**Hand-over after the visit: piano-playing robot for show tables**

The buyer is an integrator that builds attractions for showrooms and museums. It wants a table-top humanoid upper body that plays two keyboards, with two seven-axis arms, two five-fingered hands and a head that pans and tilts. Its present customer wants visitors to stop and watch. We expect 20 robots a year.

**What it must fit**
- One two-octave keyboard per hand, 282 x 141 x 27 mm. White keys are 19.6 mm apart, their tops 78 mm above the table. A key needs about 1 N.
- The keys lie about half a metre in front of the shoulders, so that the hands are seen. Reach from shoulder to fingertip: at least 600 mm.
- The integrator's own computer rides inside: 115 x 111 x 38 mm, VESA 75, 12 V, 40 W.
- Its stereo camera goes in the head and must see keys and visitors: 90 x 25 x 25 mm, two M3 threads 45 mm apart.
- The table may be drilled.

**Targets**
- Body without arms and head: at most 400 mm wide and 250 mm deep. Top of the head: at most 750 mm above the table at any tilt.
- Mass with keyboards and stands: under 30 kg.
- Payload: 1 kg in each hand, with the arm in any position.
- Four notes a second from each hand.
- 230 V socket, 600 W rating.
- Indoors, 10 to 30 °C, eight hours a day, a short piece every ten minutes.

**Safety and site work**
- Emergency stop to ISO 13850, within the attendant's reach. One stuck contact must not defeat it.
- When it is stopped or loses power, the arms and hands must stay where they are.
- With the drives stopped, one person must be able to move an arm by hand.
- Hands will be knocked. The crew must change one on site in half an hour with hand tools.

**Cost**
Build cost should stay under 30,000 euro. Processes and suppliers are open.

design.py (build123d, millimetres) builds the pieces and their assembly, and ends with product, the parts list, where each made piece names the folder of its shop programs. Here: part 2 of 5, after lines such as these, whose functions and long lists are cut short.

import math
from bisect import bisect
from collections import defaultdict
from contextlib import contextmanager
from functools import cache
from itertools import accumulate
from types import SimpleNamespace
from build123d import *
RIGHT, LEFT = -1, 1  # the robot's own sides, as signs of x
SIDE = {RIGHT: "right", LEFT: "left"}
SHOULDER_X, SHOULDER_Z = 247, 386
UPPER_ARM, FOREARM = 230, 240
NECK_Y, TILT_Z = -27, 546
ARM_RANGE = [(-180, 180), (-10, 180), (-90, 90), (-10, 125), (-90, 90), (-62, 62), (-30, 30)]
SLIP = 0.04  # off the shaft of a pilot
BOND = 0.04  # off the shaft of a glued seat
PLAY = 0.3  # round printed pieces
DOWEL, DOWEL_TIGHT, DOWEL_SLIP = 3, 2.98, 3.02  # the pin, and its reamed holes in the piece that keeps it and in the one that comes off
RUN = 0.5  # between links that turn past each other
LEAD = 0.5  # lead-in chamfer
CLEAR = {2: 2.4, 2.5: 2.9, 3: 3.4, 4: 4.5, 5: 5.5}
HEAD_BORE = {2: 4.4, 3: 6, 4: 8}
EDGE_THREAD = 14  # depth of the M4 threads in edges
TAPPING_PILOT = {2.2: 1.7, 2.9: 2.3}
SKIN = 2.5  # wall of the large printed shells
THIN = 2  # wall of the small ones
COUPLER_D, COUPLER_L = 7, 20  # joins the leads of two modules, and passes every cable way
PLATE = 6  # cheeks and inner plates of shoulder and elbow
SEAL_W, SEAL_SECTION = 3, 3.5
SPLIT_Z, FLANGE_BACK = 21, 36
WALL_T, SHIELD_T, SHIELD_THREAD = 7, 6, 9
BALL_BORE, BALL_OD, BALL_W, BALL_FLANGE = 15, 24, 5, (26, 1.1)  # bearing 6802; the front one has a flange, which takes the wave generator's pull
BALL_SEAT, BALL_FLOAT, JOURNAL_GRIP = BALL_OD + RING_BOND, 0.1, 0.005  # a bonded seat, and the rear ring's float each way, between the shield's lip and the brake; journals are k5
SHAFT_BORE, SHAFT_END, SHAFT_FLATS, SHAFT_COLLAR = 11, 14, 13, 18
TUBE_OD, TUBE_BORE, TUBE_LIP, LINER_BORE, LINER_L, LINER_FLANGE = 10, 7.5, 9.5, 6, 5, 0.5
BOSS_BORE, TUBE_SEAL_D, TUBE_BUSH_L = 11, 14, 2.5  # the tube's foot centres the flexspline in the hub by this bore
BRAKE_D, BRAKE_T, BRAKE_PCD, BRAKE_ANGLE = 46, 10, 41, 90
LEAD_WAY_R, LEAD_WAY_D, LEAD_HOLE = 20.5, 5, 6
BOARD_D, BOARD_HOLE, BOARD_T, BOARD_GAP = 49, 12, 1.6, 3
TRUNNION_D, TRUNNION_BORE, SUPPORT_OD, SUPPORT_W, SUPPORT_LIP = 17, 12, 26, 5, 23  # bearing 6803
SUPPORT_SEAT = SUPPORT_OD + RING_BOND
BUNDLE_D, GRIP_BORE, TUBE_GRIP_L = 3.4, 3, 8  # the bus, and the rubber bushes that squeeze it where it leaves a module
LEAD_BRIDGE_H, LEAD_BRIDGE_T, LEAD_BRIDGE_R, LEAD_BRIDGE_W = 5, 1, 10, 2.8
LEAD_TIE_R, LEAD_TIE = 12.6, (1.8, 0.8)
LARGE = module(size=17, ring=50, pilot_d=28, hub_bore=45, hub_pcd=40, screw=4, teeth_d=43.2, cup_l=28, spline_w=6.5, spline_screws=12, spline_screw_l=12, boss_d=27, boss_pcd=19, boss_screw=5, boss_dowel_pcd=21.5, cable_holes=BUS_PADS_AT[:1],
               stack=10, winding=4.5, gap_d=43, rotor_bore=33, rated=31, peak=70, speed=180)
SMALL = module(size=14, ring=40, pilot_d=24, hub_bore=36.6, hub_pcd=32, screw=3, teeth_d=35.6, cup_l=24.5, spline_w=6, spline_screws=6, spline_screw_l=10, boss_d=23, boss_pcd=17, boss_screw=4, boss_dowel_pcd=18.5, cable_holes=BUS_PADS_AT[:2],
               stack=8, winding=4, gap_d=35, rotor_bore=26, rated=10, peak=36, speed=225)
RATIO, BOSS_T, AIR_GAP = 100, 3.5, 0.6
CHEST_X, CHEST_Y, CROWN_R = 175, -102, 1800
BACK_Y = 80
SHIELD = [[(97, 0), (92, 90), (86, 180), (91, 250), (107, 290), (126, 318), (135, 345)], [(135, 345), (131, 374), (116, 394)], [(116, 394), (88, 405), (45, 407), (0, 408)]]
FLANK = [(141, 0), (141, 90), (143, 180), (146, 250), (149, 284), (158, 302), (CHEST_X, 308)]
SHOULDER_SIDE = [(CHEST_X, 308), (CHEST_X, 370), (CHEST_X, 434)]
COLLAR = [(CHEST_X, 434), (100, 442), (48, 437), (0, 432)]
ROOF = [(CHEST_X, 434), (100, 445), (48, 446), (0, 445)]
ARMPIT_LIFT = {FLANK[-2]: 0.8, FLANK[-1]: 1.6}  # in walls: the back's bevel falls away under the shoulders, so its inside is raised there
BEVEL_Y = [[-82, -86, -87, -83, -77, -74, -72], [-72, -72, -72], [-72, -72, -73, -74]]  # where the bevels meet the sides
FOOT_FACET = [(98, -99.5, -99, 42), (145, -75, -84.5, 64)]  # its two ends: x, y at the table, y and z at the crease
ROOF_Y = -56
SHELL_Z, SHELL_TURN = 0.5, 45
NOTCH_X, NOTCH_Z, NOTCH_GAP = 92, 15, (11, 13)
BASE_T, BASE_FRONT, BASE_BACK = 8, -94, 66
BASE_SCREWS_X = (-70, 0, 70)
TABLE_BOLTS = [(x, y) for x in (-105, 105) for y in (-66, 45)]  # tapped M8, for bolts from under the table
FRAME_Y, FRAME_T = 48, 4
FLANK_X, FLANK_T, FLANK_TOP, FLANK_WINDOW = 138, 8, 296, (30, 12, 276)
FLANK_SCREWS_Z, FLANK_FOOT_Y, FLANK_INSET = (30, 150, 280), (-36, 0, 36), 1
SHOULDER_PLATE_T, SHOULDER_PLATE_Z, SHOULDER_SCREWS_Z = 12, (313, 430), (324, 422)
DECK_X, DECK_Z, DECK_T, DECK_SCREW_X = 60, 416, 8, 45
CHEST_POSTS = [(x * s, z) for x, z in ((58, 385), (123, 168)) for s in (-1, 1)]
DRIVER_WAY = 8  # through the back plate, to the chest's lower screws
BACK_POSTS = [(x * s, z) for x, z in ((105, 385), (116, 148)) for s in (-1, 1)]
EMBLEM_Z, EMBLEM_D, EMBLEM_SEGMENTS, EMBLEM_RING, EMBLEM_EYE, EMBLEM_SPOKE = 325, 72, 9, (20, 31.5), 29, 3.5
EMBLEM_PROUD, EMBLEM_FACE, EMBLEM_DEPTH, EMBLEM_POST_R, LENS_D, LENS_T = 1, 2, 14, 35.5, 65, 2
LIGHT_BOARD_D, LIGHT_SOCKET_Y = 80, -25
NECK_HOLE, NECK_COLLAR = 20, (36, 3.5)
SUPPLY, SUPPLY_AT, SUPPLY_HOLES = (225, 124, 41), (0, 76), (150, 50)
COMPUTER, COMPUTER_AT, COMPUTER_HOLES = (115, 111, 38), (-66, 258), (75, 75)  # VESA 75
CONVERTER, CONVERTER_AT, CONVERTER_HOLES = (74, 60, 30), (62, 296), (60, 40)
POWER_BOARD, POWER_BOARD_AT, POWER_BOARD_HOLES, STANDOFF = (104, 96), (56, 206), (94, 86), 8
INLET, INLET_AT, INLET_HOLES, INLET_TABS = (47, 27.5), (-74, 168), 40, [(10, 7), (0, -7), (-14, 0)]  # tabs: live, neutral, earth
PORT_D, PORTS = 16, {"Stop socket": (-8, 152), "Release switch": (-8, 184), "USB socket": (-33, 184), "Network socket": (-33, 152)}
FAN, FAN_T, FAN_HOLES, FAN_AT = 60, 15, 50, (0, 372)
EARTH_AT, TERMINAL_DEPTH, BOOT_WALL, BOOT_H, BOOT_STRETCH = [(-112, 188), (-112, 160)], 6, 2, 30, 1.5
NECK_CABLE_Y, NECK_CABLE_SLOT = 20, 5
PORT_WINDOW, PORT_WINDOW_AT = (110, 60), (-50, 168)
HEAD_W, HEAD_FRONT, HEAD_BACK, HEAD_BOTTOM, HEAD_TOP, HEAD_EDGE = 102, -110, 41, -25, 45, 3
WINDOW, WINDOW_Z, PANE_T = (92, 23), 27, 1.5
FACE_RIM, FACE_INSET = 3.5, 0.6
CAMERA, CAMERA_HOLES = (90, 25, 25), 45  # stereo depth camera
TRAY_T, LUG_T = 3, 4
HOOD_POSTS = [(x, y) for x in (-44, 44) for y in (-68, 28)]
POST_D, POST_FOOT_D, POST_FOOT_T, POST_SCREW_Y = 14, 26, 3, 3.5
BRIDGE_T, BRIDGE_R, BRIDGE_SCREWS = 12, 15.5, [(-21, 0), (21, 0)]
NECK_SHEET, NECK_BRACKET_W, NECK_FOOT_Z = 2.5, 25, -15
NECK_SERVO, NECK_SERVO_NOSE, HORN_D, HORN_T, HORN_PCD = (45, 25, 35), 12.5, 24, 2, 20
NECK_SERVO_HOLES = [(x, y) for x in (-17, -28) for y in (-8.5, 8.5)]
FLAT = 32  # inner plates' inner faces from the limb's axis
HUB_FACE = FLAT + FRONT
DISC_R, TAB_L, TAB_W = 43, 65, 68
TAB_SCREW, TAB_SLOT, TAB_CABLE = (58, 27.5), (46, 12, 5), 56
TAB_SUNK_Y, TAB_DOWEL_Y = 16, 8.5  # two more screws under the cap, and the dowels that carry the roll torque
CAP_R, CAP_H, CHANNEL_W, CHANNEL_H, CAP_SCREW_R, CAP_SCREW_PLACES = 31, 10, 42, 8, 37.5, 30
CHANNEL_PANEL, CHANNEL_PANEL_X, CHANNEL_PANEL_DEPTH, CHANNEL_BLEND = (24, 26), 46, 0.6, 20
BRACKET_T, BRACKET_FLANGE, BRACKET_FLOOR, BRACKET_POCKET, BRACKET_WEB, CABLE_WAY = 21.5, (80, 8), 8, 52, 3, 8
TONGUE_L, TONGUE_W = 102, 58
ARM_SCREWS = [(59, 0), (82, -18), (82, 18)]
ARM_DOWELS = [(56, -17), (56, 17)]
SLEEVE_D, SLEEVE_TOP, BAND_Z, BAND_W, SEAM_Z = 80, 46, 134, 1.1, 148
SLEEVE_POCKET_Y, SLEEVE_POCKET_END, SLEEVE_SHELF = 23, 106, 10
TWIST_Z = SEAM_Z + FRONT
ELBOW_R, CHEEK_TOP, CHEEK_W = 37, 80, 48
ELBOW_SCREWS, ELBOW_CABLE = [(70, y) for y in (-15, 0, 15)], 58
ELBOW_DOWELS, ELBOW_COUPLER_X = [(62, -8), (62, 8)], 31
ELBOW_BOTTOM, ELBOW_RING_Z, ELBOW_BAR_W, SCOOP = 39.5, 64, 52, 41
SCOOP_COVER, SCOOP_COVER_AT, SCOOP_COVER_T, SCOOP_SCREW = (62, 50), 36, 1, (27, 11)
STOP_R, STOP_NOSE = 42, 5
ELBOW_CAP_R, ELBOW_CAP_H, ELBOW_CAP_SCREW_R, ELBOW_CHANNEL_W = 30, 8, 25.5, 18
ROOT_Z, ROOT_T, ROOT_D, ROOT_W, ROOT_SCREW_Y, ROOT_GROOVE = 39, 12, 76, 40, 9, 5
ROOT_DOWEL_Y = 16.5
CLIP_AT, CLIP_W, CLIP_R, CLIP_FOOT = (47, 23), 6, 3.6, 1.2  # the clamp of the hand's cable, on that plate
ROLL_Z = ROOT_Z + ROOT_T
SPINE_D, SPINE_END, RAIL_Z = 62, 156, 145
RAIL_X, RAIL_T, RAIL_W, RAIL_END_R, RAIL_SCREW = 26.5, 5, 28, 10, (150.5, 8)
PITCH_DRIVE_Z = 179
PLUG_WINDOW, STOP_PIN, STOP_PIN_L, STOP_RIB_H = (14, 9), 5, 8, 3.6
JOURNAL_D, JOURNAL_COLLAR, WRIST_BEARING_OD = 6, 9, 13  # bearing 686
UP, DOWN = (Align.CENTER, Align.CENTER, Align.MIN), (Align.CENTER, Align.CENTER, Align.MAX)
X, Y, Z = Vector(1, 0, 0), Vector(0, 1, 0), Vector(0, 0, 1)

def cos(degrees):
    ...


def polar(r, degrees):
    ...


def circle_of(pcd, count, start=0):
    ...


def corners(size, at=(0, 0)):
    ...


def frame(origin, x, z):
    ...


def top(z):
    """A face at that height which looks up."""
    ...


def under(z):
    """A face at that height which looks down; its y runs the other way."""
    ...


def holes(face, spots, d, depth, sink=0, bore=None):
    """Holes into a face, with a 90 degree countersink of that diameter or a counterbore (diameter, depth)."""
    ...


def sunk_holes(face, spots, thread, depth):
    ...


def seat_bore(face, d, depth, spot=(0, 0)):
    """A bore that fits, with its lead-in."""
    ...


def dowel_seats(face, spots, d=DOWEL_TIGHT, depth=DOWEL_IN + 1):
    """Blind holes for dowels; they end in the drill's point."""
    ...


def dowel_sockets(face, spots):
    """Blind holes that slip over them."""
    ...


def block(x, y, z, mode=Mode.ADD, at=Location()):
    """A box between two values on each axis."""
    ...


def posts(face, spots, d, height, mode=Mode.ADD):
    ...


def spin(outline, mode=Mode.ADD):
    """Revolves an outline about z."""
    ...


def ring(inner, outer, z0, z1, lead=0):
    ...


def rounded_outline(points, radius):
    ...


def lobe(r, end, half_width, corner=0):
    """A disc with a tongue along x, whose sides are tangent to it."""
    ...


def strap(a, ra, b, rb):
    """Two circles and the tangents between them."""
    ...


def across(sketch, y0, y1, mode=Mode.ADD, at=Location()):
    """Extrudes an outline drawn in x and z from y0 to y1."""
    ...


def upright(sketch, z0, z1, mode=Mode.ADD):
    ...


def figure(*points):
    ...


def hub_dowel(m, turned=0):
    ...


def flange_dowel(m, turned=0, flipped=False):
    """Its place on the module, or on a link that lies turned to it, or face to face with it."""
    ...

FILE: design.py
def wave_generator(m):
    """A rigid plug, ordered with a large bore, two flats and a seat for the tube's seal, and its thin bearing; it is drawn round and the teeth are left off"""
    r, wide, hub_end = m.teeth_d / 2 - 1.05, m.spline_w - 0.3, m.spline_w + WALL_T - BALL_W
    with BuildPart() as part:
        spin([(SHAFT_END / 2, 0), (r - 3.2, 0), (r - 3.2, 1.5), (r - 1, 1.5), (r - 1, 0), (r, 0, 0.3), (r, wide), (r - 1, wide), (r - 1, wide - 1.5), (r - 3.2, wide - 1.5), (r - 3.2, wide), (SHAFT_COLLAR / 2 - 0.2, wide),
              (SHAFT_COLLAR / 2 - 0.2, hub_end), (BALL_BORE / 2 + 0.2, hub_end), (BALL_BORE / 2 + 0.2, hub_end - 0.5), (SHAFT_END / 2, hub_end - 0.5)])
        spin([(SHAFT_BORE / 2, -1), (TUBE_SEAL_D / 2, -1), (TUBE_SEAL_D / 2, -1 - SEAL_W, 0.3), (SHAFT_COLLAR / 2, -1 - SEAL_W), (SHAFT_COLLAR / 2, 0), (SHAFT_BORE / 2, 0)])
        for s in (-1, 1):
            block((-4, 4), (s * SHAFT_FLATS / 2, s * (SHAFT_END / 2 + 1)), (0, wide))
    return part.part


def stator(m):
    outer, inner = m.core_d - 3.6, m.gap_d + 2.6
    with BuildPart() as part:
        spin(ring(inner, outer, -m.winding, m.stack + m.winding, 1.2))
        for z in (-m.winding, m.stack + m.winding):  # between the eighteen coils
            with Locations((0, 0, z)), PolarLocations((outer + inner) / 4, 18):
                Box(outer - inner, 0.9, 1.5 * m.winding, mode=Mode.SUBTRACT)
        spin(ring(m.gap_d, m.core_d, 0, m.stack))
    return part.part


def rotor(m):
    with BuildPart() as part:
        spin(ring(m.rotor_bore, m.gap_d - 2 * AIR_GAP, -1, m.stack + 1))
        with Locations((0, 0, m.stack / 2)), PolarLocations(m.gap_d / 2 - AIR_GAP, 20):  # between the magnets
            Box(3, 0.5, m.stack + 2, mode=Mode.SUBTRACT)
    return part.part


def make_brake_body():
    """Pressure plate, armature and coil pot, with the room for the disc between them."""
    with BuildPart() as part:
        spin([(9.5, 0), (BRAKE_D / 2, 0), (BRAKE_D / 2, BRAKE_T, 0.4), (9.5, BRAKE_T), (9.5, 3.3), (17.5, 3.3), (17.5, 1.2), (9.5, 1.2)])
        holes(top(BRAKE_T), circle_of(BRAKE_PCD, 3, BRAKE_ANGLE), CLEAR[2], BRAKE_T)
        block((-BRAKE_D, LEAD_WAY_D / 2 - LEAD_WAY_R), (-LEAD_WAY_D / 2, LEAD_WAY_D / 2), (0, BRAKE_T), Mode.SUBTRACT)
    return part.part


def make_brake_disc():
    with BuildPart() as part:
        spin([(0, 0.3), (9, 0.3), (9, 1.35), (17, 1.35), (17, 3.15), (9, 3.15), (9, 7), (0, 7)])
        with BuildSketch():
            Circle(SHAFT_END / 2)
            Rectangle(SHAFT_END, SHAFT_FLATS, mode=Mode.INTERSECT)
        extrude(amount=BRAKE_T, mode=Mode.SUBTRACT)
    return part.part


def make_lead_tie():
    """Round the bus and the bridge's tongue, whose underside is y = 0; the bus runs along z."""
    wide, thick = LEAD_TIE
    centre = LEAD_BRIDGE_T + BUNDLE_D / 2 + 0.2
    with BuildPart() as part:
        with BuildSketch():
            for more, mode in ((thick, Mode.ADD), (0, Mode.SUBTRACT)):
                with Locations((0, centre)):
                    Circle(BUNDLE_D / 2 + more, mode=mode)
                    Rectangle(BUNDLE_D + 2 * more, centre + more, align=(Align.CENTER, Align.MAX), mode=mode)
        extrude(amount=wide / 2, both=True)
        block((BUNDLE_D / 2 + 0.3, BUNDLE_D / 2 + 3), (centre - 1.5, centre + 1.8), (-1.7, 1.7))
    return part.part


def make_tube_bush():
    """Its flange lies on z = 0."""
    bore, outer = (TUBE_OD + SLIP) / 2, (BOARD_HOLE - BOND) / 2
    with BuildPart() as part:
        spin([(bore, -BOARD_T, 0.3), (outer, -BOARD_T), (outer, 0), (outer + 0.5, 0), (outer + 0.5, TUBE_BUSH_L - BOARD_T), (bore, TUBE_BUSH_L - BOARD_T, 0.3)])
    return part.part


def make_tube_liner():
    """It keeps the wires off the tube's turning edge; its flange lies on z = 0."""
    outer = (TUBE_BORE - BOND) / 2
    with BuildPart() as part:
        spin([(LINER_BORE / 2, -LINER_L), (outer, -LINER_L, 0.3), (outer, 0), (TUBE_OD / 2, 0), (TUBE_OD / 2, LINER_FLANGE), (LINER_BORE / 2, LINER_FLANGE)])
        fillet(part.edges().group_by(Axis.Z)[-1].sort_by(SortBy.RADIUS)[0], 1)
    return part.part


def make_bus_coupler():
    """Plug and socket as mated, along z."""
    half = COUPLER_L / 2
    with BuildPart() as part:
        spin([(0, 0), (COUPLER_D / 2, 0, 1), (COUPLER_D / 2, half, 0.3), (COUPLER_D / 2 - 0.4, half + 0.2), (COUPLER_D / 2, half + 0.4), (COUPLER_D / 2, COUPLER_L, 1), (0, COUPLER_L)])
    return part.part


def make_standoff():
    """Male and female, M3."""
    with BuildPart() as part:
        with BuildSketch():
            RegularPolygon(2.75, 6, major_radius=False)
        extrude(amount=STANDOFF)
        Cylinder(1.5, 6, align=DOWN)
        holes(top(STANDOFF), [(0, 0)], 3, 6)
    return part.part


# ================================================================ torso
FORE = frame((0, 0, 0), X, -Y)  # x and z of the torso as x and y of a plate that looks forward
AFT = frame((0, 0, 0), -X, Y)
FOOT_SCREWS = [(s * (FLANK_X - FLANK_T / 2 - FLANK_INSET), y) for s in SIDE for y in FLANK_FOOT_Y]
SILL_SCREWS = [(x, BASE_T / 2 + SHELL_Z) for x in BASE_SCREWS_X]
FLANK_EDGE, FLANK_FOOT = [(z, FLANK_T / 2 + FLANK_INSET) for z in FLANK_SCREWS_Z], frame((BASE_T, 0, FLANK_T / 2 + FLANK_INSET), Y, -X)
SHOULDER_EDGE = [(z - SHOULDER_Z, SHOULDER_PLATE_T - 4) for z in SHOULDER_SCREWS_Z]
DECK_EDGE = [(s * DECK_SCREW_X, DECK_T / 2) for s in SIDE]


def from_behind(spots):
    return [(-x, z) for x, z in spots]


def crown(x):
    return CHEST_Y + x * x / (2 * CROWN_R)


def inset(runs, wall):
    """A half outline moved inward by a wall; the table's edge goes down instead, so that the shell is open there."""
    points = [runs[0][0], *(p for run in runs for p in run[1:])]
    ways = [Vector(b[0] - a[0], b[1] - a[1]).normalized() for a, b in zip(points, points[1:])]
    moved = {}
    for point, a, b in zip(points, [ways[0], *ways], [*ways, Vector(-1, 0)]):
        mitre = (a + b) * (wall / (1 + a.dot(b)))
        moved[point] = (point[0] - mitre.Y if point[0] else 0, point[1] + mitre.X if point[1] else -wall)
    return [[moved[p] for p in run] for run in runs]


def hoop(runs):
    """The closed outline through half runs of (x, y, z) and their mirror images."""
    other = lambda run: [(-x, y, z) for x, y, z in reversed(run)]
    flank, shoulder, crest = runs
    steps = [0, 90, 180, 250, 290, 320, 345]
    return Wire([Edge.make_line(other(flank)[-1], flank[0]), Edge.make_spline(flank, parameters=steps), Edge.make_spline(shoulder, parameters=[0, 1, 2]),
                 Edge.make_spline(crest + other(crest)[1:], parameters=[0, 1.4, 2.4, 3.4, 4.4, 5.4, 6.8]), Edge.make_spline(other(shoulder), parameters=[0, 1, 2]),
                 Edge.make_spline(other(flank), parameters=[steps[-1] - s for s in reversed(steps)])])


def at_depth(runs, y):
    return [[(x, y, z) for x, z in run] for run in runs]


def chest_body(wall):
    """Sides, bevels and the crowned shield. The bevels run on past the shield's edge, and the crown cuts them off."""
    rim, edge, shield = (inset(runs, wall * share) for runs, share in (([FLANK, SHOULDER_SIDE, ROOF], 1), ([FLANK, SHOULDER_SIDE, COLLAR], 1), (SHIELD, 0.4)))
    edge = [[(x, y + wall * 0.7, z) for (x, z), y in zip(run, depths)] for run, depths in zip(edge, BEVEL_Y)]
    front = CHEST_Y + wall - 0.5
    onward = lambda e, p: (front - e[1]) / (crown(p[0]) + wall - e[1])
    tip = [[(e[0] + (p[0] - e[0]) * onward(e, p), front, e[2] + (p[1] - e[2]) * onward(e, p) if p[1] > 0 else e[2]) for e, p in zip(a, b)] for a, b in zip(edge, shield)]
    with BuildPart() as part:
        add(Solid.make_loft([hoop(at_depth(rim, NECK_Y + wall)), hoop(at_depth(rim, ROOF_Y)), hoop(edge), hoop(tip)], ruled=True))
        with BuildSketch(Plane.XY.offset(-10)):
            with BuildLine():
                ThreePointArc((-200, crown(200) + wall), (0, CHEST_Y + wall), (200, crown(200) + wall))
                Polyline((200, crown(200) + wall), (200, -150), (-200, -150), (-200, crown(200) + wall))
            make_face()
        extrude(amount=500, dir=Z, mode=Mode.SUBTRACT)
        for s in SIDE:  # the bevels turn under at the foot
            ends = [Plane.YZ.offset(s * x) * figure((2 * CHEST_Y, -5), (low + wall, -5), (high + wall, z), (2 * CHEST_Y, z)) for x, low, high, z in FOOT_FACET]
            loft(ends, ruled=True, mode=Mode.SUBTRACT)
    return part.part


def neck_collar(y0, y1):
    """The part between those depths of the low cone that blends the roof into the neck."""
    (d, high), roof = NECK_COLLAR, ROOF[-1][1]
    with BuildPart(mode=Mode.PRIVATE) as collar:
        with Locations((0, NECK_Y, roof - 1)):
            Cone(d / 2, NECK_HOLE / 2 + 1.5, high + 1, align=UP)
        block((-d, d), (y0, y1), (0, TILT_Z), Mode.INTERSECT)
    return collar.part


def shell_openings():
    """What both shells leave open: the table's edge, the shoulder plates and the neck."""
    block((-200, 200), (-150, 150), (-20, SHELL_Z), Mode.SUBTRACT)
    for s in SIDE:
        block((s * (CHEST_X - SHOULDER_PLATE_T - PLAY), s * 200), (-FRAME_Y - PLAY, FRAME_Y + PLAY), (SHOULDER_PLATE_Z[0] - PLAY, SHOULDER_PLATE_Z[1] + PLAY), Mode.SUBTRACT)
    holes(top(460), [(0, NECK_Y)], NECK_HOLE, 25)


def corner_to_corner(shell):
    """The shells are wider than the printer's bed, so they stand on its diagonal."""
    with BuildPart() as part:
        add(shell, rotation=(0, 0, SHELL_TURN))
    return part.part


def make_chest_shell():
    plate = -FRAME_Y - FRAME_T
    with BuildPart() as part:
        add(chest_body(0))
        add(chest_body(SKIN), mode=Mode.SUBTRACT)
        add(neck_collar(CHEST_Y, NECK_Y))
        shell_openings()
        block((-NOTCH_X, NOTCH_X), (-150, BASE_FRONT), (0, NOTCH_Z), Mode.SUBTRACT)
        block((-NOTCH_X, NOTCH_X), (BASE_FRONT - SKIN, BASE_FRONT), (SHELL_Z, NOTCH_Z + 4))  # sill, screwed to the base
        block((-NOTCH_X + 8, NOTCH_X - 8), (crown(NOTCH_X), BASE_FRONT), (NOTCH_Z + 1, NOTCH_Z + 4))
        block((-45, 45), (crown(45) + 1, BASE_FRONT), (NOTCH_Z + 1, NOTCH_Z + 4))
        block((-NOTCH_X, NOTCH_X), (BASE_FRONT, BASE_FRONT + SKIN), (BASE_T + LEAD, NOTCH_Z + 4))
        block((2 - NOTCH_X, NOTCH_X - 2), (BASE_FRONT - SKIN, BASE_FRONT), NOTCH_GAP, Mode.SUBTRACT)  # shadow gap over the sill
        sunk_holes(FORE * top(SKIN - BASE_FRONT), SILL_SCREWS, 3, SKIN)
        for x, z in CHEST_POSTS:
            posts(FORE * top(-plate), [(x, z)], 10, plate - crown(x) - (1.5 if abs(x) < 90 else 8))
        holes(AFT * top(plate), from_behind(CHEST_POSTS), TAPPING_PILOT[2.9], 12)
        holes(FORE * top(-CHEST_Y), [(0, EMBLEM_Z)], EMBLEM_D + PLAY, 5)
    return corner_to_corner(part.part)


def make_back_shell():
    def back_body(wall):
        lifted = lambda share: [[(x, z + share * wall * ARMPIT_LIFT.get((x, z), 0)) for x, z in run] for run in (FLANK, SHOULDER_SIDE, ROOF)]
        rim, edge, panel = inset(lifted(0), wall), inset(lifted(0.3), wall), [[(x * 0.84, z * 0.95) for x, z in run] for run in inset(lifted(1), wall * 0.5)]
        return Solid.make_loft([hoop(at_depth(rim, NECK_Y + PLAY - wall)), hoop(at_depth(edge, BACK_Y - 22 - wall * 0.5)), hoop(at_depth(panel, BACK_Y - wall))], ruled=True)

    outside, plate = AFT * top(BACK_Y), FRAME_Y + FRAME_T
    with BuildPart() as part:
        add(back_body(0))
        add(back_body(SKIN), mode=Mode.SUBTRACT)
        add(neck_collar(NECK_Y + PLAY, BACK_Y))
        shell_openings()
        holes(top(460), [(0, NECK_CABLE_Y)], 10, 25)
        block((-NECK_CABLE_SLOT / 2, NECK_CABLE_SLOT / 2), (NECK_Y, NECK_CABLE_Y), (435, 460), Mode.SUBTRACT)  # the shell comes off with the head's leads plugged in
        for s in SIDE:  # the flank plates show here
            block((s * 120, s * 160), (NECK_Y - 1, FLANK_WINDOW[0]), FLANK_WINDOW[1:], Mode.SUBTRACT)
        posts(AFT * top(plate), from_behind(BACK_POSTS), 12, BACK_Y - plate - 1)
        holes(outside, from_behind(BACK_POSTS), CLEAR[4], BACK_Y - plate, bore=(HEAD_BORE[4], BACK_Y - plate - 4))
        with BuildSketch(Plane(AFT * top(plate + PLAY))), Locations(*from_behind([PORT_WINDOW_AT])):
            RectangleRounded(PORT_WINDOW[0] + 2 * THIN, PORT_WINDOW[1] + 2 * THIN, 6)
        extrude(amount=BACK_Y - plate - 1)
        with BuildSketch(Plane(outside)), Locations(*from_behind([PORT_WINDOW_AT])):
            RectangleRounded(*PORT_WINDOW, 4)
        extrude(amount=plate - BACK_Y, mode=Mode.SUBTRACT)
        with BuildSketch(Plane(outside)):  # air leaves at the fan and enters low down
            with Locations(FAN_AT), GridLocations(0, 7, 1, 8):
                SlotOverall(FAN, 3.5)
            with Locations((0, 70)), GridLocations(64, 9, 3, 7):
                SlotOverall(52, 3.5)
        extrude(amount=-SKIN - 1, mode=Mode.SUBTRACT)
    return corner_to_corner(part.part)


def make_base_plate():
    half = [(NOTCH_X - 2, BASE_FRONT), (FLANK_X - 2, -76), (FLANK_X, -FRAME_Y - 6), (FLANK_X, FRAME_Y + 6), (118, BASE_BACK)]
    with BuildPart() as part:
        upright(rounded_outline(half + [(-x, y) for x, y in reversed(half)], 4), 0, BASE_T)
        with BuildSketch(), Locations((-44, -14), (44, -14)):
            RectangleRounded(74, 110, 12)
        extrude(amount=BASE_T, mode=Mode.SUBTRACT)
        holes(top(BASE_T), TABLE_BOLTS, 8, BASE_T)
        sunk_holes(under(0), FOOT_SCREWS, 4, BASE_T)
        holes(FORE * top(-BASE_FRONT), SILL_SCREWS, 3, 10)
    return part.part


def frame_screws():
    """Where the front and back plates are screwed to the flanks, the shoulder plates and the neck deck."""
    half = [(FLANK_X - FLANK_T / 2 - FLANK_INSET, z) for z in FLANK_SCREWS_Z] + [(CHEST_X - SHOULDER_PLATE_T + 4, z) for z in SHOULDER_SCREWS_Z] + [(DECK_SCREW_X, DECK_Z + DECK_T / 2)]
    return [(s * x, z) for s in SIDE for x, z in half]


def frame_plate():
    low, high = SHOULDER_PLATE_Z[0] + 2, SHOULDER_PLATE_Z[1] - 1
    half = [(FLANK_X, BASE_T), (FLANK_X, low), (CHEST_X - 3.2, low), (CHEST_X - 3.2, high)]
    upright(rounded_outline(half + [(-x, z) for x, z in reversed(half)], 3), 0, FRAME_T)
    holes(top(FRAME_T), frame_screws(), CLEAR[4], FRAME_T)


def windows(*places):
    for x, y, w, h in places:
        with BuildSketch() as window, Locations((x, y)):
            RectangleRounded(w, h, min(w, h, 60) / 5)
        upright(window.sketch, 0, 20, Mode.SUBTRACT)


def make_front_plate():
    with BuildPart() as part:
        frame_plate()
        windows((0, 116, 224, 172), (0, 262, 216, 84), (0, 372, 84, 60), *[(s * 112, 376, 70, 64) for s in SIDE])
        holes(top(FRAME_T), CHEST_POSTS, CLEAR[3], FRAME_T)
    return part.part


def back_plate_threads():
    return {4: BACK_POSTS + corners((FAN_HOLES, FAN_HOLES), FAN_AT) + EARTH_AT, 3: corners(POWER_BOARD_HOLES, POWER_BOARD_AT) + [(INLET_AT[0], INLET_AT[1] + s * INLET_HOLES / 2) for s in (-1, 1)]}


def make_back_plate():  # it lies as the front plate does, with z = 0 outside
    with BuildPart() as part:
        frame_plate()
        windows((*SUPPLY_AT, 120, 96), *[(s * 104, SUPPLY_AT[1], 30, 96) for s in SIDE], (*COMPUTER_AT, 56, 90), (*POWER_BOARD_AT, 74, 66), *[(s * 68, 372, 44, 60) for s in SIDE], *[(s * 136, 376, 34, 60) for s in SIDE])
        with BuildSketch(), Locations(INLET_AT):
            RectangleRounded(INLET[0] + 0.4, INLET[1] + 0.4, 1)
        extrude(amount=FRAME_T, mode=Mode.SUBTRACT)
        face = top(FRAME_T)
        holes(face, [FAN_AT], FAN - 4, FRAME_T)
        holes(face, CHEST_POSTS[2:], DRIVER_WAY, FRAME_T)
        holes(face, PORTS.values(), PORT_D + 0.2, FRAME_T)
        holes(face, corners(SUPPLY_HOLES, SUPPLY_AT) + corners(COMPUTER_HOLES, COMPUTER_AT) + corners(CONVERTER_HOLES, CONVERTER_AT), CLEAR[4], FRAME_T)
        for thread, spots in back_plate_threads().items():
            holes(face, spots, thread, FRAME_T)
    return part.part


def frame_edges(spots):
    """Both edges of a plate that stands between the front and back plates, with spots (x, z) on each."""
    return (FORE * top(FRAME_Y), spots), (AFT * top(FRAME_Y), from_behind(spots))


def edge_threads(spots):
    for face, places in frame_edges(spots):
        holes(face, places, 4, EDGE_THREAD)


def make_flank_plate():
    """x runs up from the table, z inward from the outer face."""
    with BuildPart() as part:
        block((BASE_T, FLANK_TOP), (-FRAME_Y, FRAME_Y), (0, FLANK_T))
        with BuildSketch(), Locations((FLANK_SCREWS_Z[1], 0)), GridLocations(18, 0, 13, 1):  # air slots
            SlotOverall(40, 9, rotation=90)
        extrude(amount=FLANK_T, mode=Mode.SUBTRACT)
        edge_threads(FLANK_EDGE)
        holes(FLANK_FOOT, [(y, 0) for y in FLANK_FOOT_Y], 4, EDGE_THREAD - 2)
    return part.part


def make_shoulder_plate():
    """x runs up from the shoulder's axis, z inward from the outer face."""
    m = LARGE
    with BuildPart() as part:
        block([z - SHOULDER_Z for z in SHOULDER_PLATE_Z], (-FRAME_Y, FRAME_Y), (0, SHOULDER_PLATE_T))
        holes(top(SHOULDER_PLATE_T), [(0, 0)], m.flange_d + 2 * PLAY, SHOULDER_PLATE_T - PLATE)
        seat_bore(top(PLATE), m.roller_od, PLATE)
        holes(top(PLATE), circle_of(m.flange_pcd, 6, 30), m.screw, PLATE)
        holes(top(PLATE), flange_dowel(m, 180), DOWEL_TIGHT, PLATE)
        edge_threads(SHOULDER_EDGE)
    return part.part


def pan_servo_screws():
    return [(y, NECK_Y - x) for x, y in NECK_SERVO_HOLES]


def make_neck_deck():
    with BuildPart() as part:
        block((-DECK_X, DECK_X), (-FRAME_Y, FRAME_Y), (0, DECK_T))
        windows(*[(s * 36, 6, 32, 44) for s in SIDE], (0, 26, 22, 24))
        holes(top(DECK_T) * Pos(0, NECK_Y), BRIDGE_SCREWS, 4, DECK_T)
        holes(top(DECK_T), [(0, NECK_Y)], POST_FOOT_D + 2, DECK_T)
        holes(top(DECK_T), pan_servo_screws(), CLEAR[2.5], DECK_T)
        edge_threads(DECK_EDGE)
    return part.part


def make_neck_bridge():
    """Its bearing takes a push on the head off the pan servo's shaft."""
    with BuildPart() as part:
        for spot in BRIDGE_SCREWS:
            upright(strap((0, 0), BRIDGE_R, spot, 8), 0, BRIDGE_T)
        seat_bore(top(BRIDGE_T), BALL_SEAT, BRIDGE_T)
        holes(top(BRIDGE_T), BRIDGE_SCREWS, CLEAR[4], BRIDGE_T)
    return part.part


def make_emblem_bezel():
    """z runs inward from its face."""
    with BuildPart() as part:
        spin([(0, 0), (EMBLEM_D / 2, 0, 0.8), (EMBLEM_D / 2, EMBLEM_PROUD + SKIN + 0.4), (LIGHT_BOARD_D / 2, EMBLEM_PROUD + SKIN + 0.4), (LIGHT_BOARD_D / 2, EMBLEM_DEPTH), (LENS_D / 2 + 0.15, EMBLEM_DEPTH), (LENS_D / 2 + 0.15, EMBLEM_FACE), (0, EMBLEM_FACE)])
        with BuildSketch() as lights:
            Circle(EMBLEM_RING[1])
            Circle(EMBLEM_RING[0], mode=Mode.SUBTRACT)
            with PolarLocations(sum(EMBLEM_RING) / 2, EMBLEM_SEGMENTS, 90):
                Rectangle(20, EMBLEM_SPOKE, mode=Mode.SUBTRACT)
            fillet(lights.vertices(), 2)
            Circle(EMBLEM_EYE / 2)
        extrude(amount=EMBLEM_FACE, mode=Mode.SUBTRACT)
        holes(top(EMBLEM_DEPTH), circle_of(2 * EMBLEM_POST_R + 1, 3, 90), TAPPING_PILOT[2.2], 7)
    return part.part


def make_emblem_lens():
    with BuildPart() as part:
        Cylinder(LENS_D / 2, LENS_T, align=UP)
    return part.part


def flat_board(outline, spots, d):
    with BuildPart() as part:
        upright(outline, 0, BOARD_T)
        holes(top(BOARD_T), spots, d, BOARD_T)
    return part.part


def make_light_board():
    return flat_board(Circle(LIGHT_BOARD_D / 2), circle_of(2 * EMBLEM_POST_R + 1, 3, 90), 2.7)


def make_power_board():
    return flat_board(Rectangle(*POWER_BOARD), corners(POWER_BOARD_HOLES), 3.2)


def cased_unit(size, pattern, ribs):
    """A bought unit in a ribbed case, with four M4 threads in its floor."""
    with BuildPart() as part:
        Box(*size, align=UP)
        fillet(part.edges().filter_by(Axis.Z), 3)
        with Locations((0, 0, size[2])), GridLocations(size[0] * 0.8 / ribs, 0, ribs, 1):
            Box(3, size[1] * 0.7, 4, mode=Mode.SUBTRACT)
        block((-size[0] * 0.4, size[0] * 0.4), (size[1] / 2 - 8, size[1] / 2), (size[2] - TERMINAL_DEPTH, size[2]), Mode.SUBTRACT)  # terminals or ports
        holes(under(0), corners(pattern), 4, 6)
    return part.part


def make_mains_inlet():
    """IEC 60320 C14 with switch and fuse; its flange lies on z = 0."""
    with BuildPart() as part:
        Box(*INLET, 26, align=DOWN)
        with BuildSketch():
            RectangleRounded(INLET[0] + 8, INLET_HOLES + 8, 5)
        extrude(amount=3)
        block((-21, -4), (-12, 12), (-14, 3), Mode.SUBTRACT)
        for x, y in ((-10, -7), (-10, 7), (-14, 0)):
            block((x - 2, x + 2), (y - 1, y + 1), (-14, 0))
        block((10, 21), (-9, 9), (3, 6))
        holes(top(3), [(0, s * INLET_HOLES / 2) for s in (-1, 1)], CLEAR[3], 3)
    return part.part


def make_inlet_boot():
    """It covers the inlet's tabs and keeps a loose wire off the frame."""
    mouth = [size - BOOT_STRETCH for size in INLET]
    with BuildPart() as part:
        Box(*(size + 2 * BOOT_WALL for size in mouth), BOOT_H, align=UP)
        fillet(part.edges().group_by(Axis.Z)[-1], 3)
        Box(*mouth, BOOT_H - BOOT_WALL, align=UP, mode=Mode.SUBTRACT)
        holes(top(BOOT_H), INLET_TABS, 3.2, BOOT_WALL)
    return part.part


def panel_socket():
    with BuildPart() as part:
        spin([(0, -12), (PORT_D / 2, -12), (PORT_D / 2, 0), (9.5, 0), (9.5, 2), (7.5, 2), (7.5, 8), (6.3, 8), (6.3, 1), (0, 1)])
    return part.part


def make_release_switch():  # its knob is drawn in the middle, where it rests, and in one with its body
    with BuildPart() as part:
        spin([(0, -24), (PORT_D / 2 - 1, -24), (PORT_D / 2 - 1, -12), (PORT_D / 2, -12), (PORT_D / 2, 0), (9.5, 0), (9.5, 6, 1), (0, 6)])
        block((-2, 2), (-8, 8), (6, 16))
    return part.part


def make_socket_nut():
    with BuildPart() as part:
        with BuildSketch():
            RegularPolygon(9.5, 6, major_radius=False)
            Circle(PORT_D / 2, mode=Mode.SUBTRACT)
        extrude(amount=3)
    return part.part


def make_fan():
    with BuildPart() as part:
        with BuildSketch():
            RectangleRounded(FAN, FAN, 4)
            Circle(FAN / 2 - 1.5, mode=Mode.SUBTRACT)
            Circle(13)
            with PolarLocations(20, 7):
                Rectangle(19, 2, rotation=20)
        extrude(amount=FAN_T)
        holes(top(FAN_T), corners((FAN_HOLES, FAN_HOLES)), CLEAR[4], FAN_T)
    return part.part


def make_earth_lug():
    with BuildPart() as part:
        upright(strap((0, 0), 4, (0, -12), 2), 0, 1)
        holes(top(1), [(0, 0)], 4.3, 1)
    return part.part


# ================================================================ neck and head
POST_Z = DECK_Z + HORN_T
POST_L = TILT_Z + NECK_FOOT_Z - NECK_SHEET - POST_Z
HORN_X = NECK_SERVO[2] / 2 + HORN_T

CAMERA_BACK = HEAD_FRONT + SKIN + PLAY + CAMERA[1]


def make_neck_servo_case():
    """The output's axis is z; the horn's side lies on z = 0."""
    length, width, height = NECK_SERVO
    with BuildPart() as part:
        block((NECK_SERVO_NOSE - length, NECK_SERVO_NOSE), (-width / 2, width / 2), (-height, 0))
        fillet(part.edges().filter_by(Axis.Z).group_by(Axis.X)[-1], 8)
        holes(top(0), [(0, 0)], HORN_D + 0.4, 4.2)
        for face in (top(0), under(-height)):
            holes(face, NECK_SERVO_HOLES, 2.5, 6)
    return part.part


def make_neck_servo_horn():
    with BuildPart() as part:
        spin([(0, -4), (HORN_D / 2, -4), (HORN_D / 2, HORN_T, 0.3), (0, HORN_T)])
        holes(top(HORN_T), circle_of(HORN_PCD, 4, 45), 2.5, 5)
    return part.part


def neck_post_outline():
    journal, end = (BALL_BORE + JOURNAL_GRIP) / 2, DECK_T + BRIDGE_T - HORN_T + 1
    return [(0, 0), (POST_FOOT_D / 2, 0, LEAD), (POST_FOOT_D / 2, POST_FOOT_T, LEAD), (journal, POST_FOOT_T), (journal, end), (POST_D / 2, end + 2), (POST_D / 2, POST_L, LEAD), (0, POST_L)]


def make_neck_post():
    with BuildPart() as part:
        spin(neck_post_outline())
        holes(under(0), circle_of(HORN_PCD, 4, 45), CLEAR[2.5], POST_FOOT_T)
        holes(top(POST_L), [(0, s * POST_SCREW_Y) for s in (-1, 1)], 2.5, 9)
    return part.part


def make_neck_bracket():
    """An L of sheet about the tilt axis: its foot lies on the post, its leg carries the tilt servo."""
    leg, t, high = -NECK_SERVO[2] / 2, NECK_SHEET, NECK_SERVO[0] - NECK_SERVO_NOSE
    with BuildPart() as part:
        with BuildSketch(mode=Mode.PRIVATE) as profile:
            Polygon((leg - t, high), (leg - t, NECK_FOOT_Z - t), (POST_D / 2 + 1, NECK_FOOT_Z - t), (POST_D / 2 + 1, NECK_FOOT_Z), (leg, NECK_FOOT_Z), (leg, high), align=None)
            fillet(profile.vertices().sort_by_distance((leg, NECK_FOOT_Z))[0], t)
            fillet(profile.vertices().sort_by_distance((leg - t, NECK_FOOT_Z - t))[0], 2 * t)
        across(profile.sketch, -NECK_BRACKET_W / 2, NECK_BRACKET_W / 2)
        sunk_holes(top(NECK_FOOT_Z), [(0, s * POST_SCREW_Y) for s in (-1, 1)], 2.5, t)
        holes(frame((leg - t, 0, 0), -Z, -X), NECK_SERVO_HOLES, CLEAR[2.5], t)
    return part.part


def make_head_hood():
    half = HEAD_W / 2
    with BuildPart() as part:
        block((-half, half), (HEAD_FRONT, HEAD_BACK), (HEAD_BOTTOM, HEAD_TOP))
        fillet([e for e in part.edges() if e.center().Z > HEAD_BOTTOM + 1], HEAD_EDGE)
        block((SKIN - half, half - SKIN), (HEAD_FRONT + SKIN, HEAD_BACK - SKIN), (HEAD_BOTTOM, HEAD_TOP - SKIN), Mode.SUBTRACT)
        for x, y in HOOD_POSTS:
            block((x - math.copysign(4, x), math.copysign(half - 1, x)), (y - 4, y + 4), (HEAD_BOTTOM + TRAY_T, HEAD_BOTTOM + TRAY_T + 14))
        holes(under(HEAD_BOTTOM + TRAY_T), [(x, -y) for x, y in HOOD_POSTS], TAPPING_PILOT[2.9], 11)
        with BuildSketch(Plane(FORE * top(-HEAD_FRONT))), Locations((0, (HEAD_TOP + HEAD_BOTTOM) / 2)):
            RectangleRounded(HEAD_W - 2 * FACE_RIM, HEAD_TOP - HEAD_BOTTOM - 2 * FACE_RIM, 2)
        extrude(amount=-FACE_INSET, mode=Mode.SUBTRACT)
        for less, depth in ((-PLAY, PANE_T), (4, SKIN)):  # the pane's rebate, and the opening behind it
            with BuildSketch(Plane(FORE * top(-HEAD_FRONT))), Locations((0, WINDOW_Z)):
                RectangleRounded(WINDOW[0] - less, WINDOW[1] - less, 2)
            extrude(amount=-depth, mode=Mode.SUBTRACT)
    return part.part


def make_head_tray():
    half, floor = HEAD_W / 2 - SKIN - PLAY, HEAD_BOTTOM + TRAY_T
    with BuildPart() as part:
        block((-half, half), (HEAD_FRONT + SKIN + PLAY, HEAD_BACK - SKIN - PLAY), (HEAD_BOTTOM, floor))
        block((-POST_D / 2 - 2, POST_D / 2 + 2), (-38, HEAD_BACK), (HEAD_BOTTOM, floor), Mode.SUBTRACT)  # the post swings in this slot
        extrude(frame((HORN_X, 0, 0), -Z, X) * lobe(14, -floor, 24), LUG_T, dir=X)
        holes(frame((HORN_X + LUG_T, 0, 0), -Z, X), circle_of(HORN_PCD, 4, 45), CLEAR[2.5], LUG_T)
        block((-30, 30), (CAMERA_BACK, CAMERA_BACK + LUG_T), (floor, WINDOW_Z + 8))
        for x in (-14, 14):
            extrude(frame((x - 1.5, 0, 0), Y, X) * figure((CAMERA_BACK + 1, floor), (CAMERA_BACK + 30, floor), (CAMERA_BACK + 1, WINDOW_Z)), 3, dir=X)
        holes(AFT * top(CAMERA_BACK + LUG_T), [(s * CAMERA_HOLES / 2, WINDOW_Z) for s in (-1, 1)], CLEAR[3], LUG_T)
        holes(top(floor), HOOD_POSTS, CLEAR[3], TRAY_T)
    return part.part


def make_window_pane():
    with BuildPart() as part:
        with BuildSketch():
            RectangleRounded(*WINDOW, 2)
        extrude(amount=PANE_T)
    return part.part


def make_camera():
    """It looks along z from its back."""
    with BuildPart() as part:
        with BuildSketch():
            SlotOverall(CAMERA[0], CAMERA[2])
        extrude(amount=CAMERA[1])
        holes(top(CAMERA[1]), [(x, 0) for x in (-32, -17, 8, 32)], 9, 1)
        holes(under(0), [(s * CAMERA_HOLES / 2, 0) for s in (-1, 1)], 3, 5)
    return part.part


# ================================================================ shoulder and upper arm
SHOULDER_REAR = LARGE.length - HUB_FACE + RUN  # inner face of the rear cheek
ELBOW_REAR = SMALL.length - HUB_FACE + RUN
BRACKET_X = SHOULDER_X - CHEST_X - RUN  # from the shoulder's centre to the first hub
TAB_SCREWS = [(TAB_SCREW[0], s * TAB_SCREW[1]) for s in (-1, 1)]
BRACKET_ENDS, BRACKET_WAY = (FORE * top(HUB_FACE), AFT * top(SHOULDER_REAR)), BRACKET_X - TAB_CABLE - 1
TAB_SUNK = [(TAB_SCREW[0], s * TAB_SUNK_Y) for s in (-1, 1)]
TAB_DOWELS = [(TAB_SCREW[0], s * TAB_DOWEL_Y) for s in (-1, 1)]
BRACKET_DOWELS = [(y, BRACKET_X - x) for x, y in TAB_DOWELS]
BRACKET_SCREWS = [[(y, BRACKET_X - x) for x, y in spots] for spots in (TAB_SCREWS + TAB_SUNK, TAB_SCREWS)]
CAP_SCREWS = [p for p in circle_of(2 * CAP_SCREW_R, CAP_SCREW_PLACES, 180 / CAP_SCREW_PLACES) if p[0] < 0 or abs(p[1]) > CHANNEL_W / 2 + 3]


def bracket_flange():
    with BuildSketch() as outline:
        Circle(BRACKET_FLANGE[0] / 2)
        Rectangle(BRACKET_FLANGE[0], 2 * HUB_FACE, mode=Mode.INTERSECT)
        with Locations((0, -HUB_FACE)):
            Rectangle(TAB_W, HUB_FACE + SHOULDER_REAR, align=(Align.CENTER, Align.MIN))
        fillet([v for v in outline.vertices() if abs(abs(v.X) - TAB_W / 2) < 0.01 and abs(v.Y) < HUB_FACE - 1], 10)
    return outline.sketch


def bracket_relief():
    with BuildSketch() as outline, Locations((0, 41)):
        RectangleRounded(42, 20, 7)
    return outline.sketch


def make_shoulder_bracket():
    """z runs outward from the first hub, y aft."""
    m = LARGE
    with BuildPart() as part:
        block((-TAB_W / 2, TAB_W / 2), (-HUB_FACE, SHOULDER_REAR), (0, BRACKET_T))
        upright(bracket_flange(), 0, BRACKET_FLANGE[1])
        holes(top(BRACKET_T), [(0, 0)], BRACKET_POCKET, BRACKET_T - BRACKET_FLOOR)
        seat_bore(under(0), m.pilot_d, BRACKET_FLOOR)
        holes(top(BRACKET_FLOOR), circle_of(m.hub_pcd, 6), CLEAR[m.screw], BRACKET_FLOOR)
        holes(top(BRACKET_FLOOR), hub_dowel(m), DOWEL_SLIP, BRACKET_FLOOR)
        upright(bracket_relief(), BRACKET_WEB, BRACKET_T, Mode.SUBTRACT)
        for face, spots in zip(BRACKET_ENDS, BRACKET_SCREWS):
            holes(face, spots, 4, EDGE_THREAD)
            dowel_seats(face, BRACKET_DOWELS)
        holes(BRACKET_ENDS[0], [(0, BRACKET_WAY)], CABLE_WAY, HUB_FACE - BRACKET_POCKET / 2 + 2)
    return part.part


@cache
def shoulder_outline():
    """The disc, and its tab along x toward the torso."""
    with BuildSketch() as outline:
        Circle(DISC_R)
        Rectangle(TAB_L, TAB_W, align=(Align.MIN, Align.CENTER))
        fillet(outline.vertices().group_by(Axis.X)[-1], 3)
        fillet([v for v in outline.vertices() if abs(abs(v.Y) - TAB_W / 2) < 0.01 and v.X < DISC_R], 10)
        with Locations(*[(TAB_SLOT[0], y) for _, y in TAB_SCREWS]):
            SlotOverall(*TAB_SLOT[1:], mode=Mode.SUBTRACT)
    return outline.sketch


def hub_holes(m):
    seat_bore(under(0), m.pilot_d, PLATE)
    holes(top(PLATE), circle_of(m.hub_pcd, 6, 30), CLEAR[m.screw], PLATE)
    holes(top(PLATE), hub_dowel(m, -30), DOWEL_SLIP, PLATE)


def support_seat():
    holes(under(0), [(0, 0)], SUPPORT_LIP, PLATE)
    seat_bore(under(0), SUPPORT_SEAT, SUPPORT_W)


def make_shoulder_front_cheek():
    with BuildPart() as part:
        upright(shoulder_outline(), 0, PLATE)
        with BuildSketch(), Locations((TAB_CABLE - 7, 0)):
            SlotOverall(22, 9)
        extrude(amount=PLATE, mode=Mode.SUBTRACT)
        hub_holes(LARGE)
        holes(top(PLATE), TAB_SCREWS, CLEAR[4], PLATE)
        sunk_holes(top(PLATE), TAB_SUNK, 4, PLATE)
        holes(top(PLATE), CAP_SCREWS, 2, PLATE)
        dowel_sockets(under(0), TAB_DOWELS)
    return part.part


def make_shoulder_rear_cheek():
    with BuildPart() as part:
        upright(shoulder_outline(), 0, PLATE)
        support_seat()
        holes(top(PLATE), TAB_SCREWS, CLEAR[4], PLATE)
        dowel_sockets(under(0), TAB_DOWELS)
    return part.part


def make_shoulder_cap():
    with BuildPart() as part:
        with BuildSketch() as channel:
            with Locations((TAB_L / 2 - 0.5, 0)):
                RectangleRounded(TAB_L - 1, CHANNEL_W, 6)
            Circle(CAP_R - 0.5)
            fillet([v for v in channel.vertices() if abs(abs(v.Y) - CHANNEL_W / 2) < 0.01 and v.X < CAP_R], CHANNEL_BLEND)
        extrude(amount=CHANNEL_H)
        fillet(part.edges().group_by(Axis.Z)[-1], 2)
        with BuildSketch(Plane.XY.offset(CHANNEL_H)), Locations((CHANNEL_PANEL_X, 0)):
            RectangleRounded(*CHANNEL_PANEL, 2)
        extrude(amount=-CHANNEL_PANEL_DEPTH, mode=Mode.SUBTRACT)
        spin([(0, 0), (CAP_R, 0), (CAP_R, CAP_H, 1), (0, CAP_H)])
        upright(shoulder_outline(), 0, THIN)
        holes(under(0), [(0, 0)], 2 * (CAP_R - THIN), CAP_H - THIN)
        block((0, TAB_L - 1 - THIN), (5 - CHANNEL_W / 2, CHANNEL_W / 2 - 5), (0, CHANNEL_H - THIN), Mode.SUBTRACT)
        holes(top(THIN), TAB_SCREWS, HEAD_BORE[4], THIN)
        sunk_holes(top(THIN), CAP_SCREWS, 2, THIN)
    return part.part


def housing_holes(m, turned=0):
    """An inner plate on a module's mounting face."""
    seat_bore(under(0), m.roller_od, PLATE)
    holes(top(PLATE), circle_of(m.flange_pcd, 6, 30), m.screw, PLATE)
    holes(top(PLATE), flange_dowel(m, turned, flipped=True), DOWEL_TIGHT, PLATE)


def make_upper_arm_front_plate():
    with BuildPart() as part:
        upright(lobe(LARGE.flange_d / 2, TONGUE_L, TONGUE_W / 2, 2), 0, PLATE)
        housing_holes(LARGE)
        dowel_sockets(under(0), ARM_DOWELS)
        sunk_holes(top(PLATE), ARM_SCREWS, 3, PLATE)
    return part.part


def make_upper_arm_rear_plate():
    with BuildPart() as part:
        upright(lobe(LARGE.flange_d / 2, TONGUE_L, TONGUE_W / 2, 2), 0, PLATE)
        seat_bore(under(0), LARGE.tube_d, PLATE)
        windows((SLEEVE_TOP - 2, 0, 11, 20))  # cable way
        sunk_holes(top(PLATE), ARM_SCREWS, 3, PLATE)
    return part.part


def sleeve_outline():
    """z runs down the arm from the shoulder's centre."""
    m, seat = SMALL, TWIST_Z - FLANGE_BACK
    band = [(SLEEVE_D / 2 - deep, BAND_Z + along) for deep, along in ((0, 0), (LEAD, 0), (LEAD, BAND_W), (0, BAND_W))]
    return [(SLEEVE_POCKET_Y - 1, SLEEVE_TOP), (SLEEVE_D / 2, SLEEVE_TOP, 1), *band, (SLEEVE_D / 2, SEAM_Z, LEAD), (m.flange_d / 2 + 0.2, SEAM_Z, LEAD), (m.flange_d / 2 + 0.2, seat), (m.tube_d / 2, seat, LEAD),
            (m.tube_d / 2, TWIST_Z - m.length - RUN), (SLEEVE_POCKET_Y - 1, TWIST_Z - m.length - RUN)]


def sleeve_pocket():
    with BuildSketch() as pocket:
        Circle(SLEEVE_D / 2 - 3)
        Rectangle(SLEEVE_D, 2 * SLEEVE_POCKET_Y, mode=Mode.INTERSECT)
        fillet(pocket.vertices(), 10.5)
    return pocket.sketch


def make_upper_arm_sleeve():
    m, seat = SMALL, TWIST_Z - FLANGE_BACK
    with BuildPart() as part:
        spin(sleeve_outline())
        upright(sleeve_pocket(), SLEEVE_TOP, SLEEVE_POCKET_END, Mode.SUBTRACT)
        for s, face in ((-1, FORE), (1, AFT)):
            block((-50, 50), (s * FLAT, s * 50), (SLEEVE_TOP, TONGUE_L + PLAY), Mode.SUBTRACT)
            holes(face * top(FLAT), [(y, x) for x, y in ARM_SCREWS], 3, FLAT - SLEEVE_POCKET_Y + 3)
        dowel_seats(AFT * top(FLAT), [(y, x) for x, y in ARM_DOWELS])
        holes(top(seat), circle_of(m.flange_pcd, 6, 30), m.screw, SLEEVE_SHELF)
        dowel_seats(top(seat), flange_dowel(m, flipped=True))
    return part.part


# ================================================================ elbow
BRACKET_HUB = UPPER_ARM - TWIST_Z
BRACKET_TOP = UPPER_ARM - SEAM_Z - 1
ELBOW_RECESSES = [(SMALL.flange_pcd + 7, BRACKET_HUB + 2.5), (SMALL.hub_d + 1, BRACKET_HUB)]  # for the module's screw heads and its hub
SCOOP_ANGLE = 180 - ARM_RANGE[3][1]
SCOOP_FACE = Rot(SCOOP_ANGLE, 0, 0) * frame((0, SCOOP, SCOOP_COVER_AT), X, -Y)  # the bent forearm lies along this face
SCOOP_SCREWS = [(s * SCOOP_SCREW[0], SCOOP_SCREW[1]) for s in (-1, 1)]
ELBOW_CAP_SCREWS = circle_of(2 * ELBOW_CAP_SCREW_R, 3, 60)
ROOT_SCREWS, ROOT_DOWELS = ([(ROOT_Z + ROOT_T / 2, s * y) for s in (-1, 1)] for y in (ROOT_SCREW_Y, ROOT_DOWEL_Y))
CLIP_SCREWS = [(CLIP_AT[0], s * CLIP_AT[1]) for s in SIDE]  # one for each arm
ELBOW_TURN = {RIGHT: -SMALL.cable_holes[1], LEFT: 0}  # of the elbow's module, so that one cable hole looks down the forearm and one forward


def elbow_ends(s):
    """The faces under the outer and the inner cheek."""
    return frame((s * HUB_FACE, 0, 0), Z, s * X), frame((-s * ELBOW_REAR, 0, 0), Z, -s * X)


@cache
def elbow_bracket_outline():
    """The right arm's: the hub's side is at -x."""
    with BuildSketch() as outline:
        Circle(SLEEVE_D / 2)
        with Locations((-HUB_FACE, 0)):
            Rectangle(HUB_FACE + ELBOW_REAR, ELBOW_BAR_W, align=(Align.MIN, Align.CENTER))
            Rectangle(10, SLEEVE_D, align=(Align.MAX, Align.CENTER), mode=Mode.SUBTRACT)
        fillet([v for v in outline.vertices() if abs(abs(v.Y) - ELBOW_BAR_W / 2) < 0.01 and abs(v.X) < HUB_FACE - 1], 7)
    return outline.sketch


def make_right_elbow_bracket():
    m, floor = SMALL, BRACKET_HUB - PLATE
    with BuildPart() as part:
        upright(elbow_bracket_outline(), ELBOW_RING_Z, BRACKET_TOP)
        block((-HUB_FACE, ELBOW_REAR), (-ELBOW_BAR_W / 2, ELBOW_BAR_W / 2), (ELBOW_BOTTOM, ELBOW_RING_Z))
        for d, z in ELBOW_RECESSES:
            holes(top(BRACKET_TOP), [(0, 0)], d, BRACKET_TOP - z)
        seat_bore(top(BRACKET_HUB), m.pilot_d, BRACKET_HUB - ELBOW_BOTTOM)
        dowel_sockets(top(BRACKET_HUB), hub_dowel(m, 180))
        holes(under(ELBOW_BOTTOM), circle_of(m.hub_pcd, 6), CLEAR[m.screw], 50, bore=(HEAD_BORE[m.screw], floor - ELBOW_BOTTOM))
        block((-60, 60), (-100, 100), (0, 60), Mode.SUBTRACT, SCOOP_FACE)
        holes(SCOOP_FACE, SCOOP_SCREWS, 2, 6)
        for face in elbow_ends(RIGHT):
            holes(face, ELBOW_SCREWS, 4, EDGE_THREAD)
            dowel_seats(face, ELBOW_DOWELS)
        holes(elbow_ends(RIGHT)[0], [(ELBOW_CABLE, 0)], CABLE_WAY, HUB_FACE - m.pilot_d / 2 + 2)
    return part.part


def make_left_elbow_bracket():
    return mirror(make_right_elbow_bracket(), Plane.YZ)


def make_scoop_cover():  # it hides the hub's screws and the cable
    with BuildPart() as part:
        with BuildSketch():
            RectangleRounded(*SCOOP_COVER, 8)
        extrude(amount=SCOOP_COVER_T)
        holes(top(SCOOP_COVER_T), SCOOP_SCREWS, CLEAR[2], SCOOP_COVER_T)
    return part.part


def make_elbow_outer_cheek():
    with BuildPart() as part:
        upright(lobe(ELBOW_R, CHEEK_TOP, CHEEK_W / 2, 3), 0, PLATE)
        with BuildSketch(), Locations(((ELBOW_CABLE + ELBOW_COUPLER_X) / 2, 0)):
            SlotCenterToCenter(ELBOW_CABLE - ELBOW_COUPLER_X, CABLE_WAY)
        extrude(amount=PLATE, mode=Mode.SUBTRACT)
        hub_holes(SMALL)
        sunk_holes(top(PLATE), ELBOW_SCREWS, 4, PLATE)
        holes(top(PLATE), ELBOW_CAP_SCREWS, 2, PLATE)
        dowel_sockets(under(0), ELBOW_DOWELS)
    return part.part


def make_elbow_inner_cheek():
    with BuildPart() as part:
        upright(lobe(ELBOW_R, CHEEK_TOP, CHEEK_W / 2, 3), 0, PLATE)
        support_seat()
        sunk_holes(top(PLATE), ELBOW_SCREWS, 4, PLATE)
        dowel_sockets(under(0), ELBOW_DOWELS)
    return part.part


def make_elbow_cap():
    with BuildPart() as part:
        upright(strap((0, 0), ELBOW_CAP_R, (ELBOW_CABLE - 3, 0), ELBOW_CHANNEL_W / 2), 0, ELBOW_CAP_H)
        fillet(part.edges().group_by(Axis.Z)[-1], 2.5)
        upright(strap((0, 0), ELBOW_CAP_R - THIN, (ELBOW_CABLE - 3, 0), ELBOW_CHANNEL_W / 2 - THIN), 0, ELBOW_CAP_H - THIN, Mode.SUBTRACT)
        posts(top(0), ELBOW_CAP_SCREWS, 6.5, ELBOW_CAP_H - 1.5)
        holes(top(ELBOW_CAP_H), ELBOW_CAP_SCREWS, CLEAR[2], ELBOW_CAP_H, bore=(HEAD_BORE[2], 2.5))
    return part.part


def forearm_outer_plate(s):
    """Its nose meets the elbow bracket when the arm is bent back as far as it may go."""
    nose = s * (180 - math.degrees(math.acos((ELBOW_BOTTOM - STOP_NOSE) / STOP_R)) + ARM_RANGE[3][0])
    with BuildPart() as part:
        upright(lobe(ELBOW_R, ROLL_Z, ROOT_W / 2, 2), 0, PLATE)
        upright(strap(polar(ELBOW_R - 10, nose), 9, polar(STOP_R, nose), STOP_NOSE), 0, PLATE)
        housing_holes(SMALL, ELBOW_TURN[s])
        sunk_holes(top(PLATE), ROOT_SCREWS, 4, PLATE)
        dowel_sockets(under(0), ROOT_DOWELS)
    return part.part


def make_right_forearm_outer_plate():
    return forearm_outer_plate(RIGHT)


def make_left_forearm_outer_plate():
    return forearm_outer_plate(LEFT)


def make_forearm_inner_plate():
    with BuildPart() as part:
        upright(lobe(ELBOW_R, ROLL_Z, CLIP_AT[1] + 4, 2), 0, PLATE)
        seat_bore(under(0), SMALL.tube_d, PLATE)
        holes(top(PLATE), CLIP_SCREWS, 3, PLATE)
        windows((ROOT_Z - 1, 0, 12, CABLE_WAY))  # cable way
        sunk_holes(top(PLATE), ROOT_SCREWS, 4, PLATE)
        dowel_sockets(under(0), ROOT_DOWELS)
    return part.part


def root_sides():
    return [frame((s * FLAT, 0, ROOT_T / 2), Y, s * X) for s in (-1, 1)]


def make_forearm_root():
    """z runs from its face toward the elbow to the hub of the forearm's module."""
    m = SMALL
    with BuildPart() as part:
        with BuildSketch():
            Circle(ROOT_D / 2)
            Rectangle(2 * FLAT, ROOT_D, mode=Mode.INTERSECT)
        extrude(amount=ROOT_T)
        seat_bore(top(ROOT_T), m.pilot_d, ROOT_T)
        dowel_sockets(top(ROOT_T), hub_dowel(m, 90))
        holes(under(0), circle_of(m.hub_pcd, 6, 30), CLEAR[m.screw], ROOT_T, bore=(HEAD_BORE[m.screw], ROOT_T - PLATE))
        block((-FLAT, FLAT), (-CABLE_WAY / 2, CABLE_WAY / 2), (0, ROOT_GROOVE), Mode.SUBTRACT)
        for side in root_sides():
            holes(side, [(y, 0) for _, y in ROOT_SCREWS], 4, EDGE_THREAD - 1)
            dowel_seats(side, [(y, 0) for _, y in ROOT_DOWELS])
    return part.part


# ================================================================ forearm and wrist
RAIL_SCREWS = [(RAIL_SCREW[0], s * RAIL_SCREW[1]) for s in (-1, 1)]
ROD_L = FOREARM - PITCH_DRIVE_Z
STOP_PIN_AT = (FOREARM - (JOURNAL_COLLAR + STOP_PIN) / 2 / cos(ARM_RANGE[5][1]), 0)  # the gimbal's rib meets it at both ends of the pitch, well short of the rod's dead points


def spine_outline():
    """z runs from the elbow toward the wrist."""
    m, seat = SMALL, ROLL_Z + FLANGE_BACK
    return [(m.tube_d / 2, seat, LEAD), (m.flange_d / 2, seat, LEAD), (m.flange_d / 2, seat + PLATE, LEAD), (SPINE_D / 2, seat + PLATE), (SPINE_D / 2, SPINE_END, LEAD), (12, SPINE_END, LEAD), (12, ROLL_Z + m.length + RUN),
            (m.tube_d / 2, ROLL_Z + m.length + RUN)]
